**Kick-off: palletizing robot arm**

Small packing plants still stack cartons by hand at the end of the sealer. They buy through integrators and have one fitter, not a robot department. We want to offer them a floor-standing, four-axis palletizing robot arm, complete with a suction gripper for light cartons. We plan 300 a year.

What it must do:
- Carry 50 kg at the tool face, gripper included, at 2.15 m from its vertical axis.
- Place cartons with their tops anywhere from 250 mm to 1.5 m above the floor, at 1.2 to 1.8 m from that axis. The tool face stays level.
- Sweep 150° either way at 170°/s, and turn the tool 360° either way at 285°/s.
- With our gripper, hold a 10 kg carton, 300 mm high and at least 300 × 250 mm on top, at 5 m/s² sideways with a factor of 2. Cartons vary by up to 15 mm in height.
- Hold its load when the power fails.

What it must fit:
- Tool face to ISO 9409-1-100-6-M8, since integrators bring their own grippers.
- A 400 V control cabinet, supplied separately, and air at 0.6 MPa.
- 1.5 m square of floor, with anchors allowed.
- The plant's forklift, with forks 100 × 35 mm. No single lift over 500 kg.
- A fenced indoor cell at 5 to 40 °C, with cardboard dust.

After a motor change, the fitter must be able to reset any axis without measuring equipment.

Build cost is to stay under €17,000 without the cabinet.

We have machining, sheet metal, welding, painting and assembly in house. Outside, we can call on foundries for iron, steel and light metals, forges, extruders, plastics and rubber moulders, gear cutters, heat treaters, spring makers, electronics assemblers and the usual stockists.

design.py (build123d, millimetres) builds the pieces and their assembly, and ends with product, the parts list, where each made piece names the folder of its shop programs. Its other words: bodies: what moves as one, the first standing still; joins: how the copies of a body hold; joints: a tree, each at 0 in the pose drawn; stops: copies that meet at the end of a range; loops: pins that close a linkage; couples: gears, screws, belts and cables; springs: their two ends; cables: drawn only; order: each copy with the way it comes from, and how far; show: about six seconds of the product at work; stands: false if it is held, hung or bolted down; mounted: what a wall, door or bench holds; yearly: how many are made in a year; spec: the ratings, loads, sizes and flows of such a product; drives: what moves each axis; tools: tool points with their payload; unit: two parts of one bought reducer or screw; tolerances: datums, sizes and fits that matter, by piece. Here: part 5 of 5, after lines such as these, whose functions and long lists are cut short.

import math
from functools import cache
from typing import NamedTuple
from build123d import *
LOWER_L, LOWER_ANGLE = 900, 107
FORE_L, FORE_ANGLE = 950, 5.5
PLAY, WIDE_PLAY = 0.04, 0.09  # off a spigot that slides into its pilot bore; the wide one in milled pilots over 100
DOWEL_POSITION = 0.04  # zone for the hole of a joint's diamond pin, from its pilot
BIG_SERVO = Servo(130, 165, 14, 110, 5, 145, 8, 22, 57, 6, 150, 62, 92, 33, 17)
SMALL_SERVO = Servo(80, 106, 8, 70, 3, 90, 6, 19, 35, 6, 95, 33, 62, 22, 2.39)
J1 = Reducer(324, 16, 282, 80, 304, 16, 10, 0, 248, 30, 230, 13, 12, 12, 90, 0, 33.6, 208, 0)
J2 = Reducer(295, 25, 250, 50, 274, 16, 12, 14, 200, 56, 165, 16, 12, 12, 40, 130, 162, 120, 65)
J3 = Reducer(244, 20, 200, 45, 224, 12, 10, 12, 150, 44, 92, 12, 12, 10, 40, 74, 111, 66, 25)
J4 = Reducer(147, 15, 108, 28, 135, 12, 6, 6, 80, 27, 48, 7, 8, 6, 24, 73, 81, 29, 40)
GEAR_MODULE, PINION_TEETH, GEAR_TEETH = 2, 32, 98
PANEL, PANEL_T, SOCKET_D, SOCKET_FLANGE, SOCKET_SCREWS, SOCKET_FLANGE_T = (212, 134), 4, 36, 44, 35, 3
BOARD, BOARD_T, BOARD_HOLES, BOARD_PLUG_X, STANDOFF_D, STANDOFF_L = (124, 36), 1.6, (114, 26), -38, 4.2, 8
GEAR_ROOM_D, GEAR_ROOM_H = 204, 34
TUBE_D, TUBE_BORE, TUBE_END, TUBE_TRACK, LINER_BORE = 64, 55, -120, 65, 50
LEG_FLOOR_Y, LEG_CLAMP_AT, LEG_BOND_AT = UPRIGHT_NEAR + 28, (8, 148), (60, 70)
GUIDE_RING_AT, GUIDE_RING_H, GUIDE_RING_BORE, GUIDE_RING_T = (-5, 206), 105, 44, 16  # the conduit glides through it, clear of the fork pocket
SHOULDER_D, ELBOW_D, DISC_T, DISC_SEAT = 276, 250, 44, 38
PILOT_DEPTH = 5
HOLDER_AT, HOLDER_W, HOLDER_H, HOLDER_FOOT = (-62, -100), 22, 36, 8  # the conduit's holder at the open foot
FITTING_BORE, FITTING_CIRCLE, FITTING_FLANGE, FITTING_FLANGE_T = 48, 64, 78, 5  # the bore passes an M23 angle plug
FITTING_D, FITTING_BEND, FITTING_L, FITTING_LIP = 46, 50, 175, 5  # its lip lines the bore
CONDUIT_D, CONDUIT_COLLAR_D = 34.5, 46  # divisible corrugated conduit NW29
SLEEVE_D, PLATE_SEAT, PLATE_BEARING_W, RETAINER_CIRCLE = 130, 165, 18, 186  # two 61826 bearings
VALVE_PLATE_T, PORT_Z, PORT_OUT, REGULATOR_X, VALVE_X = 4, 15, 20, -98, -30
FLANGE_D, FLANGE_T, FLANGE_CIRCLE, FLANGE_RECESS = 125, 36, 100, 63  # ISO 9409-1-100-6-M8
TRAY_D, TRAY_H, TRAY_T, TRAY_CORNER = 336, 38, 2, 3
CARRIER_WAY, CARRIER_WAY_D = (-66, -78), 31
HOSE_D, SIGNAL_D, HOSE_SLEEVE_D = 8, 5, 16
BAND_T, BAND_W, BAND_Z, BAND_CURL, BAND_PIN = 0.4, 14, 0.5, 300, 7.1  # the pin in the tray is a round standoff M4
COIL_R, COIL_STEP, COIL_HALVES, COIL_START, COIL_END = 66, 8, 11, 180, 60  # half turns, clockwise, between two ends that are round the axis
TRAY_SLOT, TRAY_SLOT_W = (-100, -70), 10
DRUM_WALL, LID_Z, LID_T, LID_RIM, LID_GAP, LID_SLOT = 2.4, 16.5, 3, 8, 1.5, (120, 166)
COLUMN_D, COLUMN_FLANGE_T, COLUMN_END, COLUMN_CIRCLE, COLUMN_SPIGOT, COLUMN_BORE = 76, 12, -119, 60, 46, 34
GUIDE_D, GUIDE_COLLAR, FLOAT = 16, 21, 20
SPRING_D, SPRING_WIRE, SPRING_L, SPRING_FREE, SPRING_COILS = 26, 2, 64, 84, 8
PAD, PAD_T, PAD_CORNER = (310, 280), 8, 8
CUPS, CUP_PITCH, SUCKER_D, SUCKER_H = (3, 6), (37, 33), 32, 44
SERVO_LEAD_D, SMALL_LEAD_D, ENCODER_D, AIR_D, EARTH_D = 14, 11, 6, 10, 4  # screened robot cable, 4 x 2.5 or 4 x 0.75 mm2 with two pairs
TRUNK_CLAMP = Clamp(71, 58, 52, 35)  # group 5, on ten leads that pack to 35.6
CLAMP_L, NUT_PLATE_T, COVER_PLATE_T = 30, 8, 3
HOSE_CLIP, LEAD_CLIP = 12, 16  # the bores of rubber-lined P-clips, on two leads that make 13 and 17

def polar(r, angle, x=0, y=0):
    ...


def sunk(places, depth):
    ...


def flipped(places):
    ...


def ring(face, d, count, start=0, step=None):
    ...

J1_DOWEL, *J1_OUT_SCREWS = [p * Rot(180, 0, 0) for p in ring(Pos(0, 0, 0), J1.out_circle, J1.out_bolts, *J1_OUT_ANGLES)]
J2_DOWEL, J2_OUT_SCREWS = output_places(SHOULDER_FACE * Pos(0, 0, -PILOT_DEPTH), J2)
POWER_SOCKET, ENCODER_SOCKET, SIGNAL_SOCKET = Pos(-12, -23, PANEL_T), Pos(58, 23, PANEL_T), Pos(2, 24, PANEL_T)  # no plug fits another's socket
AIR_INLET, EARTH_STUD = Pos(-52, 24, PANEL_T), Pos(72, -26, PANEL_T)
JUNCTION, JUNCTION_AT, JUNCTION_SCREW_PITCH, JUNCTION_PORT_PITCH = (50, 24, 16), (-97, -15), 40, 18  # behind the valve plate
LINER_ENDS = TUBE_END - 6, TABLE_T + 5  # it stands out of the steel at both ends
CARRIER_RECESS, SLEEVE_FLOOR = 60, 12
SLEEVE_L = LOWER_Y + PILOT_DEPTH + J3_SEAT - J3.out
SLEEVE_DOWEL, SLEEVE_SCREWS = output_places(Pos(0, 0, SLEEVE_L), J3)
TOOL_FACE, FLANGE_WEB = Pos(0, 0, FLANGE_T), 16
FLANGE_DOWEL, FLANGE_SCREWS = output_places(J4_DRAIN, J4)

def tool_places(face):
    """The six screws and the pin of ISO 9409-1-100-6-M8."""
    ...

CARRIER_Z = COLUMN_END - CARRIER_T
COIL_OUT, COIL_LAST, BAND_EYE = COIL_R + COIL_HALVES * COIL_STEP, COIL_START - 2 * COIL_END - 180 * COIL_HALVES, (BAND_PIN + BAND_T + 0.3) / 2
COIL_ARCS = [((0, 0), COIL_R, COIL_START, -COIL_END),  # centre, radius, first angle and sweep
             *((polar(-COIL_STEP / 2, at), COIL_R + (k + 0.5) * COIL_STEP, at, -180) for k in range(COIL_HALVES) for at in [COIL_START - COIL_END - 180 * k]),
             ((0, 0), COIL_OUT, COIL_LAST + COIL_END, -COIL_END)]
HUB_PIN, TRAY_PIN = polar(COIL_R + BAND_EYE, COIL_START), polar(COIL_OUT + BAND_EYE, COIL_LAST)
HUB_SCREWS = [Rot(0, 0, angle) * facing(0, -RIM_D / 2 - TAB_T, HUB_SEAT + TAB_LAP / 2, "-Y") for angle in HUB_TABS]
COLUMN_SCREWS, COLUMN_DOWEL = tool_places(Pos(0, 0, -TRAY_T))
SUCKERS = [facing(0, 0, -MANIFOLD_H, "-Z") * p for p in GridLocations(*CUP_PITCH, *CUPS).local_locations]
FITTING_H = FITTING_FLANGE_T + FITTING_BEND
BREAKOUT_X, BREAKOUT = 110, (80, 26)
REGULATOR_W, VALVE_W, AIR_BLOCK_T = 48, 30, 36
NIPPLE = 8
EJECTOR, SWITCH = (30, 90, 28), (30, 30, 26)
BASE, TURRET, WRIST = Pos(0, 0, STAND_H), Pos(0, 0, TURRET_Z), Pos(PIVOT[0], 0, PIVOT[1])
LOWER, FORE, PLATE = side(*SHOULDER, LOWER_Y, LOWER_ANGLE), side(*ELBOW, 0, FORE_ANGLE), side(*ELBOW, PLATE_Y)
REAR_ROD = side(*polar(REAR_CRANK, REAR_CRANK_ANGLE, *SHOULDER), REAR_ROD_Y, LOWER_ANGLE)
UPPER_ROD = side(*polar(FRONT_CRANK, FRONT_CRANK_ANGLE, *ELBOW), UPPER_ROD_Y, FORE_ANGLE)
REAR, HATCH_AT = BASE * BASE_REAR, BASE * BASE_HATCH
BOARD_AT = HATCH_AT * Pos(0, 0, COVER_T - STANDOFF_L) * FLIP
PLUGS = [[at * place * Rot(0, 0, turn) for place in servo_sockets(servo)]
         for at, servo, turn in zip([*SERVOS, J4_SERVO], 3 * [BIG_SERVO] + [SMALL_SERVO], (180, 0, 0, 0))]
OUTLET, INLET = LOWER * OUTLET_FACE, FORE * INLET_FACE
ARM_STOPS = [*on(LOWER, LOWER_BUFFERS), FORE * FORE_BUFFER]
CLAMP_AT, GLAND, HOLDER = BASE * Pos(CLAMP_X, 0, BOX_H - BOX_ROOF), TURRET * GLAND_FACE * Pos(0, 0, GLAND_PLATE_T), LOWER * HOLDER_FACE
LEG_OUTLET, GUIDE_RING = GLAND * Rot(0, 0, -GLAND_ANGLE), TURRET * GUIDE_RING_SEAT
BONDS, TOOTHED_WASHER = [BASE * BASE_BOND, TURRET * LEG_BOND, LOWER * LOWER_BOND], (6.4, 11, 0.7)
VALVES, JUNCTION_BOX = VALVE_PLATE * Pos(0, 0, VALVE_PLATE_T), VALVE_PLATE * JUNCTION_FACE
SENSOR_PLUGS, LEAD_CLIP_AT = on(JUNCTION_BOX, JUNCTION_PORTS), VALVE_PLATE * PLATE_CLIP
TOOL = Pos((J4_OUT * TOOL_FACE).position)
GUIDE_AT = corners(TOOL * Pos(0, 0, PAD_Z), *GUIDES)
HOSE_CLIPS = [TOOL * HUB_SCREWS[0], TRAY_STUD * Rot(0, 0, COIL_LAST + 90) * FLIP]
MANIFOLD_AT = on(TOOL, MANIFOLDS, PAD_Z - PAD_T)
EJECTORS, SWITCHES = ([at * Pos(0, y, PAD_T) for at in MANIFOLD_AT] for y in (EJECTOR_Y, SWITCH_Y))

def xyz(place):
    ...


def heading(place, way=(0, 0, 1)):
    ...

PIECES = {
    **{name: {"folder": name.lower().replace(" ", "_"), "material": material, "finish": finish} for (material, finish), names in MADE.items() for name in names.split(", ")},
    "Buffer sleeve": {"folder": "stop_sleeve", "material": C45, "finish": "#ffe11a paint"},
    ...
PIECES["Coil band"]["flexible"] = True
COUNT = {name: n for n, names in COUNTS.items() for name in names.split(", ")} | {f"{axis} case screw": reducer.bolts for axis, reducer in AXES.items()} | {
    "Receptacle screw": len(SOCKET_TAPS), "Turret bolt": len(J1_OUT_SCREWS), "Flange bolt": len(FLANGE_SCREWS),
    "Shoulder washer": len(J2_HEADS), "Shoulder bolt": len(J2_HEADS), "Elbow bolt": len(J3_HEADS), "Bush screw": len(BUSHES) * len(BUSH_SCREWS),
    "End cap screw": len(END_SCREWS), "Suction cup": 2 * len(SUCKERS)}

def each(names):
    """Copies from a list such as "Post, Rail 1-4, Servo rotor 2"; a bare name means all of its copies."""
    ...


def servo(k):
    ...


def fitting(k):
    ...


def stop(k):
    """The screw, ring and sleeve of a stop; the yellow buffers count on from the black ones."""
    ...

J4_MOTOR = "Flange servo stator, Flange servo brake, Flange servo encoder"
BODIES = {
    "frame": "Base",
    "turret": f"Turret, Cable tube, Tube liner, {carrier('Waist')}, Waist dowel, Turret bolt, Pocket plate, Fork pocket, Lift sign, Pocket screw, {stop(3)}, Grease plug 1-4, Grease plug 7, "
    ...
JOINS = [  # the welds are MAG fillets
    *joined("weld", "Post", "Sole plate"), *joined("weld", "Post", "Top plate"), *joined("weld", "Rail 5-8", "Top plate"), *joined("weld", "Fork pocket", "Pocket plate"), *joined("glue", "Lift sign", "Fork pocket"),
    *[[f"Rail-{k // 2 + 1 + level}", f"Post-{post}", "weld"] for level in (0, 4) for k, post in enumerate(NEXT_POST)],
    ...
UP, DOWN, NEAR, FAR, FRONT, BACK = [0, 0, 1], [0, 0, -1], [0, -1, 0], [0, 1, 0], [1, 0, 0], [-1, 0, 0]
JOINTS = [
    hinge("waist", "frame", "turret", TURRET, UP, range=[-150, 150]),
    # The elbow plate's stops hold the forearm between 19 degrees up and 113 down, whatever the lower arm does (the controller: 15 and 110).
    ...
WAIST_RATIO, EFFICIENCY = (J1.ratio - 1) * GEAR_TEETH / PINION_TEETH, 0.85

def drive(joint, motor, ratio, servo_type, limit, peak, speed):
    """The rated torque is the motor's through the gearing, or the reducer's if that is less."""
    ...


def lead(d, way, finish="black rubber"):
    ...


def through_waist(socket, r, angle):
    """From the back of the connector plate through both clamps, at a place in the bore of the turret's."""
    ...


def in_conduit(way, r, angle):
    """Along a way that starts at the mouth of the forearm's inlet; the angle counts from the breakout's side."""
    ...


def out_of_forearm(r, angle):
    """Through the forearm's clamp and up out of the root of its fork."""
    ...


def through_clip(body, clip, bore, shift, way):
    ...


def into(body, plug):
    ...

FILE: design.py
def through_elbow(body, frame):
    return [(body, frame, (0, 0, FITTING_FLANGE_T), UP), (body, frame, (FITTING_BEND, 0, FITTING_H), FRONT), (body, frame, (FITTING_L, 0, FITTING_H), FRONT)]


def backward(way):
    return [(body, frame, at, tuple(-v for v in ahead)) for body, frame, at, ahead in reversed(way)]


WORLD = Pos(0, 0, 0)

# The waist's twist spreads over 0.9 m between the two clamps, 165 degrees a metre: the harness lies in a slack turn in the base, in a woven sleeve
WAIST_LOOP = [("frame", CLAMP_AT, (CLAMP_L / 2, 0, -TRUNK_CLAMP.h / 2), FRONT), ("frame", BASE, (-168, 35, 95), (0.76, 0.59, -0.27)), ("frame", BASE, (-111, 87, 87), (0.7, 0.7, 0)),
              ("frame", BASE, (-7, 157, 70), (0.9, 0.2, -0.3)), ("frame", BASE, (83, 128, 38), (0.53, -0.77, -0.3)), ("frame", BASE, (88, 46, 24), (-0.4, -0.9, 0.1)),
              ("frame", BASE, (23, -4, 63), (-0.66, -0.08, 0.73)), ("turret", TURRET, (0, 0, TUBE_END + 15), UP), ("turret", TURRET, (0, 0, LINER_ENDS[1]), UP)]
WAIST_RUN = [("frame", CLAMP_AT, (-CLAMP_L / 2, 0, -TRUNK_CLAMP.h / 2), FRONT), *WAIST_LOOP,
             *[("turret", TURRET, (LEG_CLAMP_AT[0], 0, LEG_CLAMP_AT[1] + k * CLAMP_L / 2), UP) for k in (-1, 1)]]
WAIST_SLEEVE_D = 40
# The shoulder's conduit rolls in an upright loop of 1.1 m behind the turret and glides through its ring. Under its own weight it keeps
# a radius of 90 over the whole range and stays 30 off the fork pocket
LOOP_CENTRE = LOWER * Pos(HOLDER_AT[0] - HOLDER_W / 2, 0, -DISC_T - HOLDER_H)
WEAR_RINGS = [[("lower arm", LOOP_CENTRE * Rot(0, 0, angle), (-HOLDER_AT[1], 0, 0), FAR) for angle in (first, first + 13)] for first in (-165, -129)]
SHOULDER_LOOP = [through_elbow("turret", LEG_OUTLET)[-1], ("turret", TURRET, (-253, 151, 345), (-0.97, 0.25, -0.07)), ("turret", TURRET, (-348, 210, 256), (-0.04, 0.42, -0.91)),
                 ("turret", TURRET, (-263, 245, 145), (0.93, 0.02, -0.37)), ("turret", TURRET, (-110, 226, 135), (0.98, -0.2, 0.1)),
                 ("turret", GUIDE_RING, (0, 0, GUIDE_RING_H - (GUIDE_RING_BORE - CONDUIT_D) / 2 + 1), (1, -0.12, -0.06)), ("lower arm", TURRET, (160, 204, 116), (1, 0.03, 0.03)),
                 *WEAR_RINGS[0], *WEAR_RINGS[1], *[("lower arm", HOLDER, (k * HOLDER_W / 2, 0, HOLDER_H), FRONT) for k in (-1, 1)],
                 ("lower arm", LOWER, (50, -92, -84), (1, 0.15, -0.05)), ("lower arm", LOWER, (260, -40, -80), (1, 0.2, 0.1)), ("lower arm", LOWER, (600, 10, -62), FRONT)]
ELBOW_COLLAR = [("lower arm", WORLD, at, (-0.85, -0.15, 0.5)) for at in ((-72, 287, 2331), (-148, 274, 2375))]
ELBOW_LOOP = [through_elbow("lower arm", OUTLET)[-1], ("lower arm", WORLD, (105, 315, 2180), (-0.15, 0, 1)), *ELBOW_COLLAR,
              ("forearm", WORLD, (-375, 90, 2475), (-0.15, -1, 0)), ("forearm", WORLD, (-240, -90, 2385), (0.8, -0.25, -0.55)), backward(through_elbow("forearm", INLET))[0]]
TO_LOWER_ARM = [("turret", LEG_OUTLET, (0, 0, -20), UP), *through_elbow("turret", LEG_OUTLET)[:2], *SHOULDER_LOOP]
TRUNK = [*TO_LOWER_ARM, ("lower arm", OUTLET, (0, 0, -12), UP), *through_elbow("lower arm", OUTLET)[:2], *ELBOW_LOOP]
INLET_BAND = [("forearm", INLET, (FITTING_L + x, 0, FITTING_H), FRONT) for x in (1, 9)]
INTO_FOREARM = [*backward(through_elbow("forearm", INLET)), ("forearm", INLET, (0, 0, -12), DOWN), ("forearm", FORE, (250, 30, -5), FRONT), ("forearm", FORE, (385, 80, 0), FRONT),
                ("forearm", FORE, (620, 28, 0), (1, -0.12, 0))]
AIR, EARTH = "#d8dadc plastic", "#7fb82e plastic"


def along_arm(r, angle):
    return backward(in_conduit(backward(TRUNK), r, angle))


def arm_lead(d, socket, packed, place, tail, in_forearm=None, finish="black rubber"):
    """packed, place, in_forearm: where it lies in the turret's clamp, the conduit and the forearm's clamp."""
    way = through_waist(socket, *packed) + along_arm(*place)
    if in_forearm:
        way += in_conduit(INTO_FOREARM, *place)[1:] + out_of_forearm(*in_forearm)
    return lead(d, way + tail, finish)


def turret_lead(d, socket, packed, tail):
    return lead(d, through_waist(socket, *packed) + tail)


def breakout(y, plug):
    return [("forearm", INLET, (BREAKOUT_X + 10, y, FITTING_H + 46), (-0.25, 0, 1)), into("forearm", plug)]


def port(x, y, ahead):
    return "wrist", VALVES, (x, y, PORT_OUT), ahead


def coil(shift):
    """From the clip on the hub down through the lid, along the band and out through the tray's floor; the shift is up from the middle of the pair."""
    def at(r, angle, z, centre=(0, 0), inward=0, fall=0):
        return "gripper", TOOL * Pos(*centre) * Rot(0, 0, angle), (r, 0, z + shift), (-inward, -1, -fall)

    off, z = (BAND_T + HOSE_D) / 2 + 0.1, BAND_Z + (HOSE_D + SIGNAL_D) / 2
    entry = [at(80, 210, 33, inward=0.3, fall=0.1), at(COIL_R + off, LID_SLOT[1] + 4, 26, fall=0.2), at(COIL_R + off, sum(LID_SLOT) / 2, 16, fall=0.36)]
    turns = [at(r + off, first + sweep * k / 4, z, centre) for centre, r, first, sweep in COIL_ARCS[1:-1] for k in range(4)]
    out = [at(COIL_OUT + off, COIL_LAST + COIL_END - 8, z), at(COIL_OUT + off, sum(TRAY_SLOT) / 2, -TRAY_T / 2, fall=0.35), at(COIL_OUT + 1, TRAY_SLOT[0] - 2, -11, inward=0.25, fall=0.05)]
    return [*through_clip("wrist", HOSE_CLIPS[0], HOSE_CLIP, (shift, 0), -1), *[("wrist", *spot[1:]) for spot in entry], *turns, *out,
            *through_clip("gripper", HOSE_CLIPS[1], HOSE_CLIP, (0, -shift), -1)]


def plugged(k):
    return "wrist", SENSOR_PLUGS[k], (0, 0, 34), UP


HOSE_ARCH = [port(VALVE_X, PORT_Z + 20 + NIPPLE, FAR), ("wrist", WRIST, (255, -112, 128), FRONT), ("wrist", WRIST, (385, -95, -20), DOWN), ("wrist", WRIST, (290, -95, -132), (-1, 0, -0.25))]
HOSE_DROP = [("gripper", TOOL, (*polar(128, -137), -54), (0.5, 0.3, -1)), ("gripper", TOOL, (*CARRIER_WAY, COLUMN_END), DOWN), ("gripper", TOOL, (*CARRIER_WAY, CARRIER_Z - 4), DOWN)]
POWER_MODULES = [POWER_SOCKET * Pos(x, 0) for x in (-15, 0, 15, 30)]
ENCODER_PINS = ring(ENCODER_SOCKET, 14, 4, 45)

# Rails, all from the cabinet, which is left out: each motor has its own 400 V servo drive (J1 to J3 11 A, 27 A peak, on 2.5 mm2; J4 2 A, 6 A peak, on 0.75 mm2)
# and a 24 V brake output (1 A; J4 0.5 A), both through the power receptacle and the motor's power lead. The nine phases of J1 to J3 have its 40 A contacts,
# J4's three have 16 A, and the eight brake and eight protector cores 10 A.
# The encoders take 5 V, 0.15 A each, from their drives through the round receptacle, and 3.6 V from the battery board while the cabinet is off.
# The valve's output and the two vacuum switches' inputs are 24 V, 0.3 A, through the signal socket and the junction box, where valve and gripper plug in.
# The output that shuts the air also opens each ejector's release valve, by the fifth core of the gripper's lead, and so vents the manifolds.
# Stop button and gate switch make a two-channel stop of category 1 (IEC 60204-1): the drives brake along the path, no harder than the carton allows, and a safe
# timer then takes their torque off and drops the brakes. In a power cut they do the same on the arm's own energy and a buffered 24 V; the valve stays open.
# Only a drive fault leaves it to the brakes, at up to 14 m/s2.
# Each power lead has an earth core from the earth screw to its motor's frame, and so to the link that bears it. Base and lower arm have bonding leads of
# their own, and the stand is bonded by the base's bare feet. The robot works inside a fenced cell.
# The harness is made up and tested on the connector plate. Its leads are drawn through the liner and the 48 mm bores with their crimped contacts,
# which are then latched into the plugs; clamps, conduits and elbows close round it.
# Over the wrist pivot the three electric leads have no jacket: their fine-stranded cores and pairs, 3 mm at most, lie loose in screening sleeves
CABLES = [
    turret_lead(SERVO_LEAD_D, POWER_MODULES[0], (10.8, 199), [("turret", TURRET, (-45, 45, 228), (-0.7, 0.6, 0.4)), into("turret", PLUGS[0][0])]),
    turret_lead(ENCODER_D, ENCODER_PINS[0], (1, 159), [("turret", TURRET, (-32, 45, 255), (-0.4, 0.4, 0.8)), ("turret", TURRET, (-85, 80, 335), (-0.7, 0, 0.7)), into("turret", PLUGS[0][1])]),
    turret_lead(SERVO_LEAD_D, POWER_MODULES[1], (10.8, 284), [("turret", TURRET, (-26, -62, 218), (-0.2, -1, 0)), ("turret", TURRET, (40, -195, 195), (0.7, -0.7, 0)), into("turret", PLUGS[1][0])]),
    turret_lead(ENCODER_D, ENCODER_PINS[1], (14.8, 241), [("turret", TURRET, (-26, -50, 196), NEAR), ("turret", TURRET, (50, -240, 185), (0.7, -0.7, 0)), into("turret", PLUGS[1][1])]),
    arm_lead(SERVO_LEAD_D, POWER_MODULES[2], (10.8, 118), (6.1, 334), breakout(4, PLUGS[2][0])),
    arm_lead(ENCODER_D, ENCODER_PINS[2], (14.8, 24), (10.1, 48), breakout(-8, PLUGS[2][1])),
    arm_lead(SMALL_LEAD_D, POWER_MODULES[3], (12.3, 349), (7.6, 105), [("wrist", WRIST, (-15, -50, 100), (1, -0.6, -0.2)), *through_clip("wrist", LEAD_CLIP_AT, LEAD_CLIP, (3, 0), -1),
                                                                       ("wrist", WRIST, (136, -80, 36), (0.06, 0, 1)), into("wrist", PLUGS[3][0])], (5, 103)),
    arm_lead(ENCODER_D, ENCODER_PINS[3], (5.3, 31), (10.1, 240), [("wrist", WRIST, (-15, -50, 110), (1, -0.6, -0.2)), *through_clip("wrist", LEAD_CLIP_AT, LEAD_CLIP, (-5.5, 0), -1),
                                                                  ("wrist", WRIST, (147, -80, 50), UP), into("wrist", PLUGS[3][1])], (7, 2)),
    arm_lead(SIGNAL_D, SIGNAL_SOCKET, (15.3, 159), (10.6, 271), [("wrist", WRIST, (-20, -50, 86), (1, -0.8, -0.3)), ("wrist", WRIST, (48, -84, 10), (0.35, 0, -1)),
                                                                 ("wrist", JUNCTION_BOX, (-JUNCTION[0] / 2, 0, JUNCTION[2] / 2), FRONT)], (7.3, 200)),
    arm_lead(AIR_D, AIR_INLET, (12.8, 57), (8.1, 189), [("wrist", WRIST, (-60, -25, 125), (0.5, -1, 0)), ("wrist", WRIST, (0, -100, 60), (0.4, -0.3, -1)),
                                                        port(REGULATOR_X - REGULATOR_W / 2 - NIPPLE, PORT_Z, FRONT)], (5.5, 283), AIR),
    lead(AIR_D, [port(REGULATOR_X + REGULATOR_W / 2 + NIPPLE, PORT_Z, FRONT), port(VALVE_X - VALVE_W / 2 - NIPPLE, PORT_Z, FRONT)], AIR),
    lead(HOSE_D, HOSE_ARCH + coil(-SIGNAL_D / 2) + HOSE_DROP + [("pad", EJECTORS[0], (-4, -66, 38), (0, 1, -0.1)), ("pad", EJECTORS[0], (0, -20, EJECTOR[2]), (0, 1, -0.8))]),
    lead(HOSE_D, [("pad", EJECTORS[0], (EJECTOR[0] / 2, 0, 14), FRONT), ("pad", EJECTORS[1], (-EJECTOR[0] / 2, 0, 14), FRONT)]),
    lead(SIGNAL_D, [plugged(0), ("wrist", VALVES, (VALVE_X - 36, -92, 6), (1, 0, 0.5)), port(VALVE_X, PORT_Z - 59, FAR)]),
    lead(SIGNAL_D, [plugged(1), *(("wrist", WRIST, at, ahead) for at, ahead in (((139, -82, -92), FRONT), ((156, -82, -75), UP), ((158, -82, 0), UP), ((205, -85, 36), FRONT),
                                                                               ((262, -79, -20), (0.5, 0.3, -0.8)), ((281, -72, -85), (-0.2, -0.2, -1)))),
                    *coil(HOSE_D / 2), *HOSE_DROP, ("pad", SWITCHES[0], (0, 0, SWITCH[2]), DOWN)]),
    lead(4, [("pad", SWITCHES[0], (SWITCH[0] / 2, 0, 14), FRONT), ("pad", SWITCHES[1], (-SWITCH[0] / 2, 0, 14), FRONT)]),
    *(lead(4, [("pad", switch, (0, SWITCH[1] / 2, 14), FAR), ("pad", ejector, (0, -EJECTOR[1] / 2, 14), FAR)]) for switch, ejector in zip(SWITCHES, EJECTORS)),  # to the release valves
    lead(4, [("frame", BOARD_AT, (BOARD_PLUG_X, 0, BOARD_T), UP), ("frame", BASE, (-130, -90, 75), (-0.4, 0.9, 0)), ("frame", BASE, (-250, 30, 50), (-1, 0.5, 0)),
             ("frame", REAR * ENCODER_SOCKET, (0, 10, -PANEL_T - 13), UP)]),
    lead(EARTH_D, [("frame", REAR * POWER_SOCKET, (46, -4, -PANEL_T - 13), DOWN), ("frame", REAR, (53, -26, -38), FRONT), ("frame", REAR * EARTH_STUD, (0, 0, -PANEL_T - 6), UP)], EARTH),
    lead(EARTH_D, [("frame", REAR * EARTH_STUD, (5, 0, 3), FRONT), ("frame", BONDS[0], (0, -4, 7), FAR)], EARTH),
    lead(EARTH_D, [("turret", BONDS[1], (-5, 0, 3), BACK), ("turret", TURRET, (24, 62, 90), (-0.4, -0.6, 0.7)), ("turret", TURRET, (12, 46, 165), UP),
                   *along_arm(11.1, 148)[:len(TO_LOWER_ARM)], ("lower arm", BONDS[2], (0, 0, 6), DOWN)], EARTH),
    lead(CONDUIT_D, SHOULDER_LOOP), lead(CONDUIT_D, ELBOW_LOOP), *[lead(CONDUIT_COLLAR_D, ends) for ends in (ELBOW_COLLAR, *WEAR_RINGS)], lead(CONDUIT_D + 2, INLET_BAND, "zinc steel"),
    lead(WAIST_SLEEVE_D, WAIST_LOOP), lead(HOSE_SLEEVE_D, HOSE_ARCH), lead(HOSE_SLEEVE_D, HOSE_DROP),
]


# ---- Order of assembly
def put(names, way=None, travel=60):
    step = {"put": [names] if names.startswith("@") else each(names)}
    return step if way is None else {**step, "from": heading(way) if isinstance(way, Location) else way, "travel": travel}


def group(name, steps, way, travel):
    return [{"group": name, "steps": steps}, put("@" + name, way, travel)]


def reducer_steps(axis, way):
    """The dowel is pressed in on the bench, with the carrier's back on the anvil."""
    gear = "sleeve" if axis == "Waist" else "gear"  # an input gear is sold with its reducer, but goes in on the motor's shaft
    on_bench = [put(f"{axis} reducer carrier, {axis} reducer case, {axis} main bearing, {axis} input {gear}"), put(f"{axis} dowel 1", way)]
    return [put(f"{axis} case seal", way), *group(f"{axis.lower()} reducer", on_bench, way, 140)]


def servo_steps(k, way):
    return [put(f"Servo seal {k}", way), put(f"{servo(k)}, Servo rotor {k}", way, 80), put(f"Servo screw {4 * k - 3}-{4 * k}", way, 220)]


def stop_steps(k, way):
    sleeve, soft, screw = stop(k).split(", ")
    return [*group(f"stop {k}", [put(sleeve), put(soft, way, 40)], way, 30), put(screw, way, 75)]


def bond_steps(k, way):
    return [put(f"Earth washer {k + 1}", way, 140), put(f"Bonding screw {k}", way, 140)]


def fitting_steps(k, way):
    return [put(names, way, 30) for names in fitting(k).split(", ")]


def rod_steps(rod, bearing, washer, screw, cap, cap_screws):
    bearings = [put(f"{bearing} inner {k}, {bearing} outer {k}", FAR) for k in range(1, COUNT[f"{bearing} inner"] + 1)]
    return [*group(rod.lower(), [put(rod), *bearings], FAR, 45), put(f"{washer} 1-2", FAR, 20), put(f"{screw} 1-2", FAR, 40),
            put(cap, FAR, 20), put(f"Rod cap screw {cap_screws}", FAR, 20)]


ORDER = [
    put("Sole plate"), put("Post", UP), *[put(f"Rail {k}, Rail {k + 2}", UP, 700) for k in (1, 2, 5, 6)], put("Gusset 1-8", UP, 700), put("Top plate", UP),
    *[step for k in range(1, 5) for step in (put(f"Outrigger {k}", UP, 100), *group(f"foot {k}", [put(f"Levelling foot {k}"), put(f"Foot nut {k}", UP)], DOWN, 80))],
    put("Lock nut", UP),
    put("Base dowel, Diamond pin", UP), put("Base", UP), put("Base washer", UP), put("Base bolt", UP), *stop_steps(1, UP), *stop_steps(2, UP),
    {**put("Harness clamp"), "path": [[0, 0, -22], [-170, 0, 0]]}, put("Harness screw", UP, 90),
    *group("connector plate", [put("Connector plate"), put("Power receptacle, Receptacle", BACK), put("Receptacle screw", BACK), put("Signal socket, Air union", BACK),
                               put("Socket nut, Union nut", FRONT), put("Earth screw", FRONT), put("Earth washer 1", BACK), put("Earth nut", BACK)], BACK, 60),
    put("Connector plate screw", BACK), *bond_steps(1, BACK),
    *group("hatch", [put("Battery hatch"), put("Standoff", NEAR), put("Battery board", FAR), put("Board screw", FAR)], NEAR, 60), put("Hatch screw", NEAR),

    *reducer_steps("Waist", UP), put("Waist case screw", UP), put("Grease plug 7", DOWN), *group("centre gear", [put("Centre gear"), put("Tube seal", UP)], UP, 40), put("Gear screw", UP),
    put("Waist face seal", UP),
    *group("turret", [put("Turret"), put("Grease plug 1-2", UP), *group("tube", [put("Cable tube"), put("Tube liner", UP, 180)], DOWN, 60),
                      *stop_steps(3, DOWN), put("Rear pin 1", NEAR, 100)], UP, 200),
    put("Turret bolt", DOWN, 140),
    *group("waist motor", [put(f"{servo(1)}, Servo rotor 1"), put("Servo seal 1", DOWN, 80),
                           *group("pinion", [put("Pinion"), put("Pinion bearing inner, Pinion bearing outer", UP, 90), put("Pinion spacer", UP, 70)], DOWN, 70),
                           put("End washer 3", DOWN, 80), put("End screw 3", DOWN, 100)], UP, 150), put("Servo screw 1-4", UP, 220),
    *[step for k, way in ((1, NEAR), (2, FAR)) for step in (*group(f"pocket {k}", [put(f"Pocket plate {k}"), put(f"Fork pocket {k}", way), put(f"Lift sign {k}", UP, 20)], way, 40),
                                                             put(f"Pocket screw {3 * k - 2}-{3 * k}", way))],

    put("Turret clamp", FAR, 110), put("Turret clamp screw", FAR, 130), *bond_steps(2, FAR), put("Conduit plate", FAR, 30), put("Conduit plate screw", FAR, 30),
    *fitting_steps(3, FAR), put("Conduit guide", GUIDE_RING), put("Conduit guide screw", GUIDE_RING),
    *reducer_steps("Shoulder", FAR), put("Shoulder case screw", FAR), put("Grease plug 3-4", NEAR), *servo_steps(2, NEAR), put("Shoulder input screw", FAR, 160),
    put("Shoulder face seal", FAR), put("Lower arm", FAR), put("Shoulder washer", FAR, 140), put("Shoulder bolt", FAR, 180),
    put("Grease plug 8", FAR, 140), *stop_steps(6, NEAR), *stop_steps(7, NEAR), *bond_steps(3, NEAR), put("Conduit holder", FAR), put("Holder screw", FAR, 80),

    *group("forearm", [
        put("Forearm"), *reducer_steps("Elbow", FAR), put("Elbow case screw", FAR), put("Grease plug 5-6", NEAR), *servo_steps(3, NEAR), put("Elbow input screw", FAR, 100),
        *stop_steps(5, FAR), *stop_steps(8, ARM_STOPS[2]), put("Forearm clamp", heading(FORE, FRONT), 220), put("Forearm clamp screw", FAR, 70),
        put("Elbow face seal", FAR),
        *group("elbow plate", [put("Elbow plate"), *[put(f"Plate bearing inner {k}, Plate bearing outer {k}", FAR) for k in (1, 2)], put("Retainer", FAR), put("Retainer screw", FAR),
                               put("Elbow sleeve", FAR, 80), put("Grease plug 9", FAR, 80), put("Sleeve spacer", NEAR), *stop_steps(4, NEAR), put("Rear pin 2, Rod pin 1", NEAR, 100)], FAR, 60),
        put("Elbow dowel 2", FAR)], NEAR, 60),
    put("Pressure ring", FAR, 140), put("Elbow bolt", FAR, 240), put("Elbow cover", FAR), put("Elbow cover screw", FAR),

    *group("wrist", [
        put("Wrist"), put("Rod pin 2", NEAR, 90), put("Wrist spacer 1", NEAR, 20), put("Wrist spacer 2", FAR, 20),
        *group("cartridge", [put("Adapter"), put("Adapter plug", UP), *reducer_steps("Flange", DOWN), put("Flange servo seal", UP), put(f"{J4_MOTOR}, Flange servo rotor", UP),
                             put("Flange servo screw", UP, 140), put("Flange input screw", DOWN, 100)], DOWN, 260),
        put("Flange case screw", DOWN), put("Flange face seal", DOWN), put("Tool flange", DOWN), put("Flange bolt", DOWN), put("Flange plug", DOWN),
        *group("valve plate", [put("Valve plate"), put("Junction box, Lead clip", FAR), put("Junction screw, Plate clip screw", FAR), put("Signal plug", DOWN)], NEAR, 60),
        put("Valve plate screw", NEAR), put("Filter regulator, Solenoid valve", NEAR), put("Valve screw", NEAR)], FRONT, 120),
    *[put(f"Wrist bearing inner {k}, Wrist bearing outer {k}", way, 40) for k, way in ((1, NEAR), (2, FAR))],
    put("Wrist shaft", FAR, 130), put("Shaft washer 3", NEAR, 20), put("Shaft screw 3", NEAR, 40),
    *[step for k, way in ((1, NEAR), (2, FAR)) for step in (put(f"Wrist shim {k}", way, 20), put(f"Wrist cover {k}", way, 20), put(f"Wrist cover screw {4 * k - 3}-{4 * k}", way, 20))],
    *rod_steps("Rear rod", "Rear bearing", "Shaft washer", "Shaft screw", "Rear cap", "1-8"),
    put("Pin spacer", FAR), *rod_steps("Upper rod", "Rod bearing", "End washer", "End screw", "Rod cap", "9-16"),

    *fitting_steps(1, FAR), *fitting_steps(2, NEAR),
    *[put(f"Power plug {k}, Encoder plug {k}", power, 20) for k, (power, _) in enumerate(PLUGS, 1)], put("Window cover", NEAR), put("Window screw", NEAR),

    put("Coil hub", DOWN, 80), *[put(f"Hub screw {k}", TOOL * HUB_SCREWS[k], 20) for k in (1, 2)], put("Hose clip 1", NEAR, 20), put("Hose clip screw 1", NEAR, 20),
    *group("tray", [put("Hose tray"), put("Band pin", UP), put("Hose clip 2", DOWN), put("Hose clip screw 2", DOWN), put("Coil band", UP)], DOWN, 60),
    *group("column", [put("Column"), put("Tool dowel", UP)], DOWN, 60), put("Column screw", DOWN, 140),
    *group("carrier", [put("Carrier plate"), put("Guide bush", DOWN, 70), put("Bush screw", DOWN), put("Guide rod", DOWN, 100), put("Guide collar", DOWN),
                       put("Guide washer", UP), put("Guide screw", UP)], DOWN, 40),
    put("Carrier screw", DOWN), put("Float spring", DOWN, 90),
    *group("pad", [put("Manifold"), *[put(f"{name} {k}, {name} {k + 2}", way) for k, way in ((1, NEAR), (2, FAR)) for name in ("Gasket", "End cap")],
                   put("End cap screw 1-4, End cap screw 9-12", NEAR), put("End cap screw 5-8, End cap screw 13-16", FAR), put("Suction cup", DOWN),
                   put("Pad plate", UP), put("Manifold screw", UP), put("Ejector, Vacuum switch", UP)], DOWN, 60),
    put("Pad screw", DOWN, 110),
]


def dowelled(seat, pilot, dowels):
    """Tolerances of a piece that a pilot and a pin locate, from a point on its seat and one in its pilot."""
    return {"datums": [list(seat), list(pilot)], "features": [{"at": xyz(p), "size": "H7", "position": DOWEL_POSITION} for p in sunk(dowels, 7)]}


product = {
    "name": "Four-axis palletizing robot on a stand, with suction gripper",
    "yearly": 300,
    "pieces": PIECES,
    "bodies": {name: each(names) for name, names in BODIES.items()},
    "joins": JOINS,
    "joints": JOINTS,
    "loops": [{"between": ["rear rod", "elbow plate"], "at": xyz(REAR_ROD * Pos(LOWER_L, 0)), "axis": FAR},
              {"between": ["upper rod", "wrist"], "at": xyz(UPPER_ROD * Pos(FORE_L, 0)), "axis": FAR}],
    "couples": [
        {"follows": "waist gear", "drive": "waist", "ratio": J1.ratio - 1, "between": each("Waist input sleeve, Waist reducer carrier"), "unit": True},
        {"follows": "waist rotor", "drive": "waist gear", "ratio": -GEAR_TEETH / PINION_TEETH, "between": each("Pinion, Centre gear")},
        *[{"follows": f"{axis.lower()} rotor", "drive": axis.lower(), "ratio": ratio, "between": each(f"{axis} input gear, {axis} reducer carrier"), "unit": True}
          for axis, ratio in (("Shoulder", J2.ratio), ("Elbow", -J3.ratio), ("Flange", J4.ratio))]],
    "stops": [{"joint": "float", "at": 0, "between": each("Guide washer 1, Guide bush 1")}, {"joint": "float", "at": FLOAT, "between": each("Guide collar 1, Guide bush 1")}],
    "springs": [{"copy": f"Float spring-{k}", "from": ["pad", xyz(at)], "to": ["gripper", xyz(at * Pos(0, 0, SPRING_L))]} for k, at in enumerate(GUIDE_AT, 1)]
               + [{"copy": "Coil band-1", "from": ["wrist", xyz(TOOL * Pos(*HUB_PIN, BAND_Z + BAND_W / 2))], "to": ["gripper", xyz(TOOL * Pos(*TRAY_PIN, BAND_Z + BAND_W / 2))]}],
    "drives": [drive("waist", "Servo stator 1, Servo rotor 1", WAIST_RATIO, BIG_SERVO, 1470, 3400, 170),
               drive("shoulder", "Servo stator 2, Servo rotor 2", J2.ratio, BIG_SERVO, 3700, 5500, 148),
               drive("elbow", "Servo stator 3, Servo rotor 3", J3.ratio, BIG_SERVO, 1600, 3800, 185),
               drive("flange", "Flange servo stator, Flange servo rotor", J4.ratio, SMALL_SERVO, 167, 410, 285)],
    # The flange bears 50 kg with its gripper. This one is for light cartons: board leaks, so a cup holds 20 N at 30 kPa, and all 36 hold 710.
    "tools": [{"on": "Tool flange-1", "at": xyz(TOOL), "payload_kg": 50}],
    "tolerances": {"Turret": dowelled((J1.carrier / 2 + 5, 0, 0), (GEAR_ROOM_D / 2, 0, 3), [J1_DOWEL]),
                   "Lower arm": dowelled((J2.carrier / 2 - 5, 0, -PILOT_DEPTH), (J2.carrier / 2, 0, -3), J2_DOWEL),
                   "Elbow sleeve": dowelled((SLEEVE_D / 2 - 5, 0, 0), ((CARRIER_RECESS - PLAY) / 2, 0, -2), flipped(sunk(SLEEVE_DOWEL, SLEEVE_L))),
                   "Tool flange": dowelled((J4.carrier / 2 - 5, 0, 0), (J4.carrier / 2, 0, -2), flipped(sunk(FLANGE_DOWEL, FLANGE_WEB)) + tool_places(TOOL_FACE)[1]),
                   "Column": dowelled((FLANGE_D / 2 - 5, 0, -TRAY_T), ((FLANGE_RECESS - PLAY) / 2, 0, 3), COLUMN_DOWEL)},
    "cables": CABLES,
    "order": ORDER,
    "show": [{"move": {"shoulder": 52, "elbow": -8.5}, "seconds": 1.3}, {"move": {"float": 15}, "seconds": 0.3}, {"move": {"shoulder": 20, "elbow": 5, "float": 0}, "seconds": 0.9},
             {"move": {"waist": -90, "flange": -180}, "seconds": 1.3}, {"move": {"shoulder": 65, "elbow": 14.5}, "seconds": 1.1},
             {"move": {"waist": 0, "shoulder": 0, "elbow": 0, "flange": 0}, "seconds": 1.5}],
    "stands": False,
    "mounted": each("Sole plate"),
    "spec": {"grams": 648000, "loads": [{"on": "Pad plate-1", "newtons": 380, "way": DOWN}],
             # The 0.75 bar are a vacuum, from a cup to its ejector
             "flows": [{"of": "air", "bar": 0.75, "in": xyz(MANIFOLD_AT[0] * SUCKERS[0] * Pos(0, 0, SUCKER_H - 6)), "out": xyz(EJECTORS[0] * Pos(0, 0, -PAD_T)), "bore": 3.5}]},
}
